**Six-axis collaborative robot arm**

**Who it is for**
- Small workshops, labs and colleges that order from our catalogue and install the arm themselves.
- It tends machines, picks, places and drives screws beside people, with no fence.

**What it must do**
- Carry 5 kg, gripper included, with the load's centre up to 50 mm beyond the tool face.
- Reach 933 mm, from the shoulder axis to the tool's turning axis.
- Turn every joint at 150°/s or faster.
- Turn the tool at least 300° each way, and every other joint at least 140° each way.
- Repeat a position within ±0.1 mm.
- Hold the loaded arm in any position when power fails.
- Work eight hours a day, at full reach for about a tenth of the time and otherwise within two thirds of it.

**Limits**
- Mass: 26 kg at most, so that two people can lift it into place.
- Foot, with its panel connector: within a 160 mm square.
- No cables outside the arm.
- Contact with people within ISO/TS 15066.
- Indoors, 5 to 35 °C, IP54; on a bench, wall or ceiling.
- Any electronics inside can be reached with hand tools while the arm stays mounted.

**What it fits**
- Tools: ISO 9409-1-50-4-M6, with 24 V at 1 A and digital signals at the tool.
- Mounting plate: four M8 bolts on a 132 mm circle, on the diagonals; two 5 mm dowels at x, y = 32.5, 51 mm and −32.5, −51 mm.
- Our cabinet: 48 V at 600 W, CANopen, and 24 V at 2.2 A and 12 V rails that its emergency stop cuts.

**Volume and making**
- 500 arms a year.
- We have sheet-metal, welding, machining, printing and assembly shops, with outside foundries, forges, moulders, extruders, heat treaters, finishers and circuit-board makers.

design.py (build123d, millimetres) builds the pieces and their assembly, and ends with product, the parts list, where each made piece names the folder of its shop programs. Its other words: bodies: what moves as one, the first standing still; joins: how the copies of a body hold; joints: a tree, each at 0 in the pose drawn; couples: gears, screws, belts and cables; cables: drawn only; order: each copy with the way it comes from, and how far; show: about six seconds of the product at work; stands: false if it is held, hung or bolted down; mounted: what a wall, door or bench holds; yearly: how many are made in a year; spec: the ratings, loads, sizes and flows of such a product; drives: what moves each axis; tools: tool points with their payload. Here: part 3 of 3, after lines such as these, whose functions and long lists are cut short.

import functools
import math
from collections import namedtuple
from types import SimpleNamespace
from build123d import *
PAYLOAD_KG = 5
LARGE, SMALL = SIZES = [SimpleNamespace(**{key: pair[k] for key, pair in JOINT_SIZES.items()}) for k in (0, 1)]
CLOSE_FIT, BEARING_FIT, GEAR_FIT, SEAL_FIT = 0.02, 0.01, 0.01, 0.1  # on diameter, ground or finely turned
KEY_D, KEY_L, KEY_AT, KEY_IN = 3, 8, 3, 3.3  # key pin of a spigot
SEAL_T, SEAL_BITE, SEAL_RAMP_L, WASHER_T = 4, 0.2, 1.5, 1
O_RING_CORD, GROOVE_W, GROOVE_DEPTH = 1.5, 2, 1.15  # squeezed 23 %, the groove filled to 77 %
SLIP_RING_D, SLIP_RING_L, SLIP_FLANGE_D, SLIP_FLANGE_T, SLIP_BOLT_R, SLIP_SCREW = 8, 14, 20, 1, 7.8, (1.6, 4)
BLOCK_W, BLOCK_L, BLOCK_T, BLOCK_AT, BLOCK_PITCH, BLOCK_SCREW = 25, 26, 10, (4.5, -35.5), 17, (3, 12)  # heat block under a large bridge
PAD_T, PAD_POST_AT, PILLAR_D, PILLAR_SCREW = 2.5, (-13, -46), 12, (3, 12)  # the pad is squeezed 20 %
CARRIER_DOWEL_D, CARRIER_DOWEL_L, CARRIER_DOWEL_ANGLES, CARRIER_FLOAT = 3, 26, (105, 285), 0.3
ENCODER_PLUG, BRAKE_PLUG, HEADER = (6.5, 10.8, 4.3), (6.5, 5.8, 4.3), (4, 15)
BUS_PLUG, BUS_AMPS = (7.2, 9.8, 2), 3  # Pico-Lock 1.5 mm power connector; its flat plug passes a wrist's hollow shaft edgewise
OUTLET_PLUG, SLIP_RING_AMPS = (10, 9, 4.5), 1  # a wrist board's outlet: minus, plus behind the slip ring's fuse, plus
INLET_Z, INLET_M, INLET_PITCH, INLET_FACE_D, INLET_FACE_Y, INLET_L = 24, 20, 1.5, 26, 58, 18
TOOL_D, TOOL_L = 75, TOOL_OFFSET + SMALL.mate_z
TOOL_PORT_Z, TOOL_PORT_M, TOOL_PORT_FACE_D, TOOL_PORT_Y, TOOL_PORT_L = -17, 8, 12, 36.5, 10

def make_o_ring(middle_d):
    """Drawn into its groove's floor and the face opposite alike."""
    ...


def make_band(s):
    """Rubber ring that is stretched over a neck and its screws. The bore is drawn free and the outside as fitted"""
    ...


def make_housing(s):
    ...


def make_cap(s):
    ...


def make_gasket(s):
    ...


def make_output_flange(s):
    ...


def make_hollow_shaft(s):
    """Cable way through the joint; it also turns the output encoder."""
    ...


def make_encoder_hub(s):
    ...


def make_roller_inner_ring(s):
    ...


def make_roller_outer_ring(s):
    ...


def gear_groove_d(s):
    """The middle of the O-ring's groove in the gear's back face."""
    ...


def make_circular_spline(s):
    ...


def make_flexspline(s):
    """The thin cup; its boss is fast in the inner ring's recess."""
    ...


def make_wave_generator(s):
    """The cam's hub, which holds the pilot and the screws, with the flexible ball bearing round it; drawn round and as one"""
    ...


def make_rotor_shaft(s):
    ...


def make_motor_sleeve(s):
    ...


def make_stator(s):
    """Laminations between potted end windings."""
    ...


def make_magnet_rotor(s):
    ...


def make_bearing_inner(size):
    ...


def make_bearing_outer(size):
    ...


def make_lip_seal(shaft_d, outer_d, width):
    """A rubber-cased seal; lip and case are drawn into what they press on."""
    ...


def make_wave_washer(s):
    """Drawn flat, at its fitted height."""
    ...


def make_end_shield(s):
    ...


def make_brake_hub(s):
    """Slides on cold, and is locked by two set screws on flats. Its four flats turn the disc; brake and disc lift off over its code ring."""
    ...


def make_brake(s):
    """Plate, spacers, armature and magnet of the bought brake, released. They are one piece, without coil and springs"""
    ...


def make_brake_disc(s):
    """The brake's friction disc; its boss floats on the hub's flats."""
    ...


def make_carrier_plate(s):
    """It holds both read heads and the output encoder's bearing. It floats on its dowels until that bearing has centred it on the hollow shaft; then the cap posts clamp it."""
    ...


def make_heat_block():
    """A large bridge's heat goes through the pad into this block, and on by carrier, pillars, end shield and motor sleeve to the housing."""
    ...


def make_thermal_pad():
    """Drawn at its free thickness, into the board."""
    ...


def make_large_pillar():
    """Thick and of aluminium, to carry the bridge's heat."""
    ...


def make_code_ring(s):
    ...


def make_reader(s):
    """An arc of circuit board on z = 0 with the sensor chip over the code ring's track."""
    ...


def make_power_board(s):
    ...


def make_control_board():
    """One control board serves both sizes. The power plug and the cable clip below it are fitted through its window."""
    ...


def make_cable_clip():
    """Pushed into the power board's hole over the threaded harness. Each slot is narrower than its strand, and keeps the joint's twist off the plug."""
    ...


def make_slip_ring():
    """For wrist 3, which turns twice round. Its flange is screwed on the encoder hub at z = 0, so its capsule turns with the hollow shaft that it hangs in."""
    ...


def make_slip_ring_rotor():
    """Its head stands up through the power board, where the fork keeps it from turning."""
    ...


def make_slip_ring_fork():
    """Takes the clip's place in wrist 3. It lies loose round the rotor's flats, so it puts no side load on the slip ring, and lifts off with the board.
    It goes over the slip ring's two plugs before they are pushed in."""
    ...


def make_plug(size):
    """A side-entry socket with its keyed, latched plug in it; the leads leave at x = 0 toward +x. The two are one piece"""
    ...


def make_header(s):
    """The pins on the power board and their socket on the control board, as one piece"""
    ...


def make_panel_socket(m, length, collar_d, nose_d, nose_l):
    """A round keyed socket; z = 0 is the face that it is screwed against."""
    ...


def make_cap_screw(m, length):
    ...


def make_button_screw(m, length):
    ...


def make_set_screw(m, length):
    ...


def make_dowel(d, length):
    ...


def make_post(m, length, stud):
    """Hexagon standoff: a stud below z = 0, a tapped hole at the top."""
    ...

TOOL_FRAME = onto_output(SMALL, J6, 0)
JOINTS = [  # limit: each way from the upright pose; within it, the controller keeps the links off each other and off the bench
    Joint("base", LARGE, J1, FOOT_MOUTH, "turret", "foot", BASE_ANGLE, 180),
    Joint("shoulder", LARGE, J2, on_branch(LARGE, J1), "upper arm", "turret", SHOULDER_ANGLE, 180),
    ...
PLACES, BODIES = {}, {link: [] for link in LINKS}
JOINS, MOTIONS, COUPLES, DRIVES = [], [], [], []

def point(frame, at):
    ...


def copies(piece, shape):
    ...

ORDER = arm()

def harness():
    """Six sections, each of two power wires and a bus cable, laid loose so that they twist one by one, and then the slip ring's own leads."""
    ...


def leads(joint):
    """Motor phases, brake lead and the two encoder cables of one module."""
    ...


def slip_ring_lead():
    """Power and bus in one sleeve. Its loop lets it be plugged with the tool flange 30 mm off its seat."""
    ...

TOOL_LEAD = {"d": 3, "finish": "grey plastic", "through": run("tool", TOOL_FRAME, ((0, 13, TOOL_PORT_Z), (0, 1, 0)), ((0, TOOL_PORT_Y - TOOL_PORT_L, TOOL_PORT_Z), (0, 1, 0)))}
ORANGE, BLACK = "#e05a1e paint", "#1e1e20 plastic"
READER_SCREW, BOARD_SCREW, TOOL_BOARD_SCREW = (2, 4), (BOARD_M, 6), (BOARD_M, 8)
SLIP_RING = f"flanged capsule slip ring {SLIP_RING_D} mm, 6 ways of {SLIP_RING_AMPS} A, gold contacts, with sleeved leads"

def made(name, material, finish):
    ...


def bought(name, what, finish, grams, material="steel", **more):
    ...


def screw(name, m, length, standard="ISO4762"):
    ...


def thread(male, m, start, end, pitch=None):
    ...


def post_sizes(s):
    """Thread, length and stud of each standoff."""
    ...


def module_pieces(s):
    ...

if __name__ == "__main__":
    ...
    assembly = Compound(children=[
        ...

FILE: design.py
        *copies("Tool socket", make_panel_socket(TOOL_PORT_M, TOOL_PORT_L, TOOL_PORT_FACE_D - 0.5, 8, 7)),  # Tool socket
        *copies("Key pin", make_dowel(KEY_D, KEY_L)),  # Key pin
        *copies("Carrier dowel", make_dowel(CARRIER_DOWEL_D, CARRIER_DOWEL_L)),  # Carrier dowel
        *copies("Heat block", make_heat_block()),  # Heat block
        *copies("Thermal pad", make_thermal_pad()),  # Thermal pad
        *copies("Block screw", make_cap_screw(*BLOCK_SCREW)),  # Block screw
        *copies("Pillar screw", make_cap_screw(*PILLAR_SCREW)),  # Pillar screw

        *copies("Cable clip", make_cable_clip()),  # Cable clip
        *copies("Slip ring", make_slip_ring()),  # Slip ring
        *copies("Slip ring rotor", make_slip_ring_rotor()),  # Slip ring rotor
        *copies("Slip ring fork", make_slip_ring_fork()),  # Slip ring fork
        *copies("Slip ring screw", make_cap_screw(*SLIP_SCREW)),  # Slip ring screw
        *copies("Control board", make_control_board()),  # Control board
        *copies("Bus plug", make_plug(BUS_PLUG)),  # Bus plug
        *copies("Wrist outlet plug", make_plug(OUTLET_PLUG)),  # Wrist outlet plug
        *copies("Encoder plug", make_plug(ENCODER_PLUG)),  # Encoder plug
        *copies("Brake plug", make_plug(BRAKE_PLUG)),  # Brake plug
        *copies("Reader screw", make_cap_screw(*READER_SCREW)),  # Reader screw
        *copies("Board screw", make_cap_screw(*BOARD_SCREW)),  # Board screw
        *copies("Large housing", make_housing(LARGE)),  # Large housing
        *copies("Large cap", make_cap(LARGE)),  # Large cap
        *copies("Large gasket", make_gasket(LARGE)),  # Large gasket
        *copies("Large band", make_band(LARGE)),  # Large band
        *copies("Large output flange", make_output_flange(LARGE)),  # Large output flange
        *copies("Large hollow shaft", make_hollow_shaft(LARGE)),  # Large hollow shaft
        *copies("Large roller inner ring", make_roller_inner_ring(LARGE)),  # Large roller inner ring
        *copies("Large roller outer ring", make_roller_outer_ring(LARGE)),  # Large roller outer ring
        *copies("Large circular spline", make_circular_spline(LARGE)),  # Large circular spline
        *copies("Large flexspline", make_flexspline(LARGE)),  # Large flexspline
        *copies("Large wave generator", make_wave_generator(LARGE)),  # Large wave generator
        *copies("Large rotor shaft", make_rotor_shaft(LARGE)),  # Large rotor shaft
        *copies("Large motor sleeve", make_motor_sleeve(LARGE)),  # Large motor sleeve
        *copies("Large stator", make_stator(LARGE)),  # Large stator
        *copies("Large magnet rotor", make_magnet_rotor(LARGE)),  # Large magnet rotor
        *copies("Large wave washer", make_wave_washer(LARGE)),  # Large wave washer
        *copies("Large end shield", make_end_shield(LARGE)),  # Large end shield
        *copies("Large brake hub", make_brake_hub(LARGE)),  # Large brake hub
        *copies("Large brake", make_brake(LARGE)),  # Large brake
        *copies("Large brake disc", make_brake_disc(LARGE)),  # Large brake disc
        *copies("Large carrier plate", make_carrier_plate(LARGE)),  # Large carrier plate
        *copies("Large encoder bearing inner", make_bearing_inner(LARGE.encoder_bearing)),  # Large encoder bearing inner
        *copies("Large encoder bearing outer", make_bearing_outer(LARGE.encoder_bearing)),  # Large encoder bearing outer
        *copies("Large encoder hub", make_encoder_hub(LARGE)),  # Large encoder hub
        *copies("Large code ring", make_code_ring(LARGE)),  # Large code ring
        *copies("Large power board", make_power_board(LARGE)),  # Large power board
        *copies("Large encoder reader", make_reader(LARGE)),  # Large encoder reader
        *copies("Large board header", make_header(LARGE)),  # Large board header
        *copies("Large power plug", make_plug(LARGE.power_plug)),  # Large power plug
        *copies("Large motor plug", make_plug(LARGE.motor_plug)),  # Large motor plug
        *copies("Large front bearing inner", make_bearing_inner(LARGE.front_bearing)),  # Large front bearing inner
        *copies("Large front bearing outer", make_bearing_outer(LARGE.front_bearing)),  # Large front bearing outer
        *copies("Large rear bearing inner", make_bearing_inner(LARGE.rear_bearing)),  # Large rear bearing inner
        *copies("Large rear bearing outer", make_bearing_outer(LARGE.rear_bearing)),  # Large rear bearing outer
        *copies("Large shaft seal", make_lip_seal(LARGE.front_bearing[0], LARGE.shaft_seal_d, SEAL_T)),  # Large shaft seal
        *copies("Large inner seal", make_lip_seal(LARGE.hollow_d, *LARGE.inner_seal)),  # Large inner seal
        *copies("Large output seal", make_lip_seal(LARGE.land_d, LARGE.seal_d, LARGE.seal_t)),  # Large output seal
        *copies("Large O-ring", make_o_ring(LARGE.o_ring_bore_d - GROOVE_DEPTH)),  # Large O-ring
        *copies("Large gear O-ring", make_o_ring(gear_groove_d(LARGE))),  # Large gear O-ring
        *copies("Large shaft O-ring", make_o_ring(LARGE.hollow_d - SEAL_FIT + GROOVE_DEPTH)),  # Large shaft O-ring
        *copies("Large gear dowel", make_dowel(LARGE.dowel_d, LARGE.dowel_l)),  # Large gear dowel
        *copies("Large ring screw", make_cap_screw(LARGE.ring_m, LARGE.ring_l)),  # Large ring screw
        *copies("Large tube screw", make_cap_screw(LARGE.ring_m, LARGE.tube_screw_l)),  # Large tube screw
        *copies("Large gear screw", make_cap_screw(LARGE.gear_m, LARGE.gear_l)),  # Large gear screw
        *copies("Large output screw", make_cap_screw(LARGE.output_m, LARGE.output_l)),  # Large output screw
        *copies("Large cam screw", make_cap_screw(LARGE.cam_m, LARGE.cam_l)),  # Large cam screw
        *copies("Large shield screw", make_cap_screw(LARGE.shield_m, LARGE.shield_l)),  # Large shield screw
        *copies("Large set screw", make_set_screw(LARGE.set_m, LARGE.set_l)),  # Large set screw
        *copies("Large hub screw", make_set_screw(LARGE.hub_set_m, LARGE.hub_set_l)),  # Large hub screw
        *copies("Large brake screw", make_cap_screw(LARGE.brake_m, LARGE.brake_screw_l)),  # Large brake screw
        *copies("Large shaft screw", make_cap_screw(LARGE.head_m, LARGE.head_screw_l)),  # Large shaft screw
        *copies("Large cap screw", make_cap_screw(LARGE.post_m, LARGE.cap_screw_l)),  # Large cap screw
        *copies("Large pillar", make_large_pillar()),  # Large pillar
        *copies("Large cap post", make_post(*post_sizes(LARGE)["cap post"])),  # Large cap post
        *copies("Large short cap post", make_post(*post_sizes(LARGE)["short cap post"])),  # Large short cap post
        *copies("Large lower standoff", make_post(*post_sizes(LARGE)["lower standoff"])),  # Large lower standoff
        *copies("Large upper standoff", make_post(*post_sizes(LARGE)["upper standoff"])),  # Large upper standoff
        *copies("Small housing", make_housing(SMALL)),  # Small housing
        *copies("Small cap", make_cap(SMALL)),  # Small cap
        *copies("Small gasket", make_gasket(SMALL)),  # Small gasket
        *copies("Small band", make_band(SMALL)),  # Small band
        *copies("Small output flange", make_output_flange(SMALL)),  # Small output flange
        *copies("Small hollow shaft", make_hollow_shaft(SMALL)),  # Small hollow shaft
        *copies("Small roller inner ring", make_roller_inner_ring(SMALL)),  # Small roller inner ring
        *copies("Small roller outer ring", make_roller_outer_ring(SMALL)),  # Small roller outer ring
        *copies("Small circular spline", make_circular_spline(SMALL)),  # Small circular spline
        *copies("Small flexspline", make_flexspline(SMALL)),  # Small flexspline
        *copies("Small wave generator", make_wave_generator(SMALL)),  # Small wave generator
        *copies("Small rotor shaft", make_rotor_shaft(SMALL)),  # Small rotor shaft
        *copies("Small motor sleeve", make_motor_sleeve(SMALL)),  # Small motor sleeve
        *copies("Small stator", make_stator(SMALL)),  # Small stator
        *copies("Small magnet rotor", make_magnet_rotor(SMALL)),  # Small magnet rotor
        *copies("Small wave washer", make_wave_washer(SMALL)),  # Small wave washer
        *copies("Small end shield", make_end_shield(SMALL)),  # Small end shield
        *copies("Small brake hub", make_brake_hub(SMALL)),  # Small brake hub
        *copies("Small brake", make_brake(SMALL)),  # Small brake
        *copies("Small brake disc", make_brake_disc(SMALL)),  # Small brake disc
        *copies("Small carrier plate", make_carrier_plate(SMALL)),  # Small carrier plate
        *copies("Small encoder bearing inner", make_bearing_inner(SMALL.encoder_bearing)),  # Small encoder bearing inner
        *copies("Small encoder bearing outer", make_bearing_outer(SMALL.encoder_bearing)),  # Small encoder bearing outer
        *copies("Small encoder hub", make_encoder_hub(SMALL)),  # Small encoder hub
        *copies("Small code ring", make_code_ring(SMALL)),  # Small code ring
        *copies("Small power board", make_power_board(SMALL)),  # Small power board
        *copies("Small encoder reader", make_reader(SMALL)),  # Small encoder reader
        *copies("Small board header", make_header(SMALL)),  # Small board header
        *copies("Small power plug", make_plug(SMALL.power_plug)),  # Small power plug
        *copies("Small motor plug", make_plug(SMALL.motor_plug)),  # Small motor plug
        *copies("Small front bearing inner", make_bearing_inner(SMALL.front_bearing)),  # Small front bearing inner
        *copies("Small front bearing outer", make_bearing_outer(SMALL.front_bearing)),  # Small front bearing outer
        *copies("Small rear bearing inner", make_bearing_inner(SMALL.rear_bearing)),  # Small rear bearing inner
        *copies("Small rear bearing outer", make_bearing_outer(SMALL.rear_bearing)),  # Small rear bearing outer
        *copies("Small shaft seal", make_lip_seal(SMALL.front_bearing[0], SMALL.shaft_seal_d, SEAL_T)),  # Small shaft seal
        *copies("Small inner seal", make_lip_seal(SMALL.hollow_d, *SMALL.inner_seal)),  # Small inner seal
        *copies("Small output seal", make_lip_seal(SMALL.land_d, SMALL.seal_d, SMALL.seal_t)),  # Small output seal
        *copies("Small O-ring", make_o_ring(SMALL.o_ring_bore_d - GROOVE_DEPTH)),  # Small O-ring
        *copies("Small gear O-ring", make_o_ring(gear_groove_d(SMALL))),  # Small gear O-ring
        *copies("Small shaft O-ring", make_o_ring(SMALL.hollow_d - SEAL_FIT + GROOVE_DEPTH)),  # Small shaft O-ring
        *copies("Small gear dowel", make_dowel(SMALL.dowel_d, SMALL.dowel_l)),  # Small gear dowel
        *copies("Small ring screw", make_button_screw(SMALL.ring_m, SMALL.ring_l)),  # Small ring screw
        *copies("Small tube screw", make_button_screw(SMALL.ring_m, SMALL.tube_screw_l)),  # Small tube screw
        *copies("Small gear screw", make_cap_screw(SMALL.gear_m, SMALL.gear_l)),  # Small gear screw
        *copies("Small output screw", make_cap_screw(SMALL.output_m, SMALL.output_l)),  # Small output screw
        *copies("Small cam screw", make_cap_screw(SMALL.cam_m, SMALL.cam_l)),  # Small cam screw
        *copies("Small shield screw", make_cap_screw(SMALL.shield_m, SMALL.shield_l)),  # Small shield screw
        *copies("Small set screw", make_set_screw(SMALL.set_m, SMALL.set_l)),  # Small set screw
        *copies("Small hub screw", make_set_screw(SMALL.hub_set_m, SMALL.hub_set_l)),  # Small hub screw
        *copies("Small brake screw", make_cap_screw(SMALL.brake_m, SMALL.brake_screw_l)),  # Small brake screw
        *copies("Small shaft screw", make_cap_screw(SMALL.head_m, SMALL.head_screw_l)),  # Small shaft screw
        *copies("Small cap screw", make_cap_screw(SMALL.post_m, SMALL.cap_screw_l)),  # Small cap screw
        *copies("Small pillar", make_post(*post_sizes(SMALL)["pillar"])),  # Small pillar
        *copies("Small cap post", make_post(*post_sizes(SMALL)["cap post"])),  # Small cap post
        *copies("Small lower standoff", make_post(*post_sizes(SMALL)["lower standoff"])),  # Small lower standoff
        *copies("Small upper standoff", make_post(*post_sizes(SMALL)["upper standoff"])),  # Small upper standoff
    ])

product = {
    "name": "Six-axis collaborative robot arm, 5 kg",
    "yearly": 500,
    "pieces": {
        **made("Foot", "aluminium A356", "aluminium"), **made("Foot cover", "aluminium 5052-H32", "aluminium"), **made("Foot gasket", "foam", "black rubber"),
        **made("Upper tube", "aluminium 6061-T6", "aluminium"), **made("Upper tube end", "aluminium 6061-T6", "aluminium"),
        **made("Forearm tube", "aluminium 6061-T6", "aluminium"), **made("Forearm tube end", "aluminium 6061-T6", "aluminium"),
        **made("Forearm bend", "aluminium A356", "aluminium"), **made("Tool flange", "aluminium 6061-T6", "aluminium"),
        **made("Control board", "FR4", "green plastic"), **made("Cable clip", "rubber EPDM", "black rubber"), **made("Slip ring fork", "rubber EPDM", "black rubber"),
        **made("Heat block", "aluminium 6061-T6", "aluminium"), **made("Large pillar", "aluminium 6061-T6", "aluminium"),
        **bought("Thermal pad", f"soft insulating thermal pad {BLOCK_W} x {BLOCK_L} x {PAD_T}, conductivity 5", "grey rubber", 5, "silicone"),
        **bought("Slip ring", SLIP_RING, BLACK, 4, "PA6"), **bought("Slip ring rotor", SLIP_RING, BLACK, 1.5, "PA6"),
        **bought("Inlet socket", "keyed M20 panel socket with O-ring: 48 V 30 A, two stop rails, earth to its shell, CAN bus", "nickel", 55, "brass",
                 threads=[thread(True, INLET_M, (0, 0, 0), (0, 0, -INLET_L), INLET_PITCH)]),
        **bought("Tool socket", "keyed M8 panel socket with O-ring, 8-pole, 24 V 1 A", "nickel", 6, "brass", threads=[thread(True, TOOL_PORT_M, (0, 0, 0), (0, 0, -TOOL_PORT_L), 1)]),
        **bought("Tool board", "CANopen tool I/O module, 48 V in behind a 1 A fuse, 24 V 1 A out", "green plastic", 18, "FR4"),
        **bought("Bus plug", f"keyed 4-pole socket and plug, Pico-Lock 504050 and 504051, {BUS_AMPS} A a contact", BLACK, 0.4, "PA6"),
        **bought("Wrist outlet plug", "keyed 3-pole socket and plug, 12 A", "red plastic", 1.2, "PA6"),
        **bought("Encoder plug", "keyed 6-pole socket and plug, 1.25 mm pitch", "white plastic", 0.5, "PA6"),
        **bought("Brake plug", "keyed 2-pole socket and plug, 1.25 mm pitch", "white plastic", 0.3, "PA6"),
        **bought("Tool plug", "keyed 6-pole socket and plug in two rows, 1.25 mm pitch", "white plastic", 0.4, "PA6"),
        "Key pin": {"bought": f"ISO2338 {KEY_D}x{KEY_L}"}, "Carrier dowel": {"bought": f"ISO2338 {CARRIER_DOWEL_D}x{CARRIER_DOWEL_L}"},
        **screw("Reader screw", *READER_SCREW), **screw("Board screw", *BOARD_SCREW),
        **screw("Tool board screw", *TOOL_BOARD_SCREW), **screw("Slip ring screw", *SLIP_SCREW),
        **screw("Block screw", *BLOCK_SCREW), **screw("Pillar screw", *PILLAR_SCREW),
        **module_pieces(LARGE), **module_pieces(SMALL),
    },
    "bodies": BODIES,
    "joins": JOINS,
    "joints": MOTIONS,
    "couples": COUPLES,
    "drives": DRIVES,
    "tools": [{"on": "Tool flange-1", "at": point(TOOL_FRAME, (0, 0, -TOOL_L)), "payload_kg": PAYLOAD_KG}],
    # Supply rails
    #   48 V, 12.5 A (30 A peak): from the cabinet's contactor and 15 A fuse by the inlet socket, then from power board to power board on the
    #     red and blue wires, 2.5 mm2 as far as the elbow and 1.5 mm2 beyond. Each wrist board has an 8 A fuse where the rail enters it.
    #     The cabinet's braking chopper lies on the arm's side of the contactor, and each power board has a 51 V suppressor.
    #   48 V, 0.6 A for the tool board: from a fast 1 A fuse on wrist 3's power board, by the middle pole of its outlet plug and the slip ring.
    #     Wrists 1 and 2 have the same board, and feed the next wrist from the outer poles.
    #   24 V brake rail, 2.2 A, and 12 V gate rail, 0.15 A: from the two channels of the cabinet's safety relay, each on a core of the green cable.
    #     The brake rail is fused there at 3 A, which the inlet socket, the 0.2 mm2 cores, the bus plugs and the track between them bear.
    #     They alone feed the brake coils and the gate drivers, and no motor can feed them. The blue wire is the only return.
    #   12 V, 0.1 A: from the step-down converter on each power board, for the control board only.
    #   3.3 V, 0.2 A: from the converter on each control board, for processor, bus transceiver, current amplifiers and encoders.
    #   24 V, 1 A: from the tool board to the tool socket, by the grey tool lead.
    # Stop button: the drives slow the arm, and after 0.5 s the safety relay opens both stop rails and the contactor, whatever the processors do.
    #   The bridges lose their gate drive, the brake coils let go, and the springs clamp the discs.
    # Loads and inputs of each joint
    #   Motor (16 A, 23 A peak large; 2.6 A, 4.5 A peak small): three-phase bridge on the power board, by three phase wires and the motor plug.
    #     Each phase has a four-terminal shunt, whose two sense lines run through the header to its amplifier.
    #   Brake coil (0.42 A large, 0.29 A small): from the brake rail to a low-side switch on the power board, by the black two-core lead and the brake plug.
    #     Each coil branches off the rail behind a 1 A fuse on its control board, so a header's pin carries that coil only.
    #     A brake is released by 0.2 s at full voltage, and then held at 40 % duty to keep it cool; the rail bears all six at full voltage for good.
    #   Motor and output encoder: serial inputs of the control board, each by a grey six-core cable and an encoder plug.
    #   CAN bus: the other two cores of the green cable, from the inlet socket through every control board and the slip ring to the tool board, which terminates it.
    "cables": [*harness(), *[cable for joint in JOINTS for cable in leads(joint)], slip_ring_lead(), TOOL_LEAD],
    "order": ORDER,
    "show": [
        {"move": {"base": 45, "shoulder": 45, "elbow": -5, "wrist 1": -65, "wrist 2": 0, "wrist 3": 0}, "seconds": 1.3},
        {"move": {"base": 30, "shoulder": 10, "elbow": 0, "wrist 1": -55, "wrist 2": -45, "wrist 3": 90}, "seconds": 1},
        {"move": {"base": -140, "shoulder": 50, "elbow": -20, "wrist 1": -70, "wrist 2": 0, "wrist 3": 270}, "seconds": 2},
        {"move": {"base": 0, "shoulder": 0, "elbow": 0, "wrist 1": 0, "wrist 2": 0, "wrist 3": 0}, "seconds": 1.9},
    ],
    "stands": False,
    "mounted": ["Foot-1"],
    "spec": {"grams": 23000, "volts": 48, "watts": 600, "ip": 54, "mates": [["Tool flange-1", "PCD 50"], ["Foot-1", "PCD 132"]]},
}
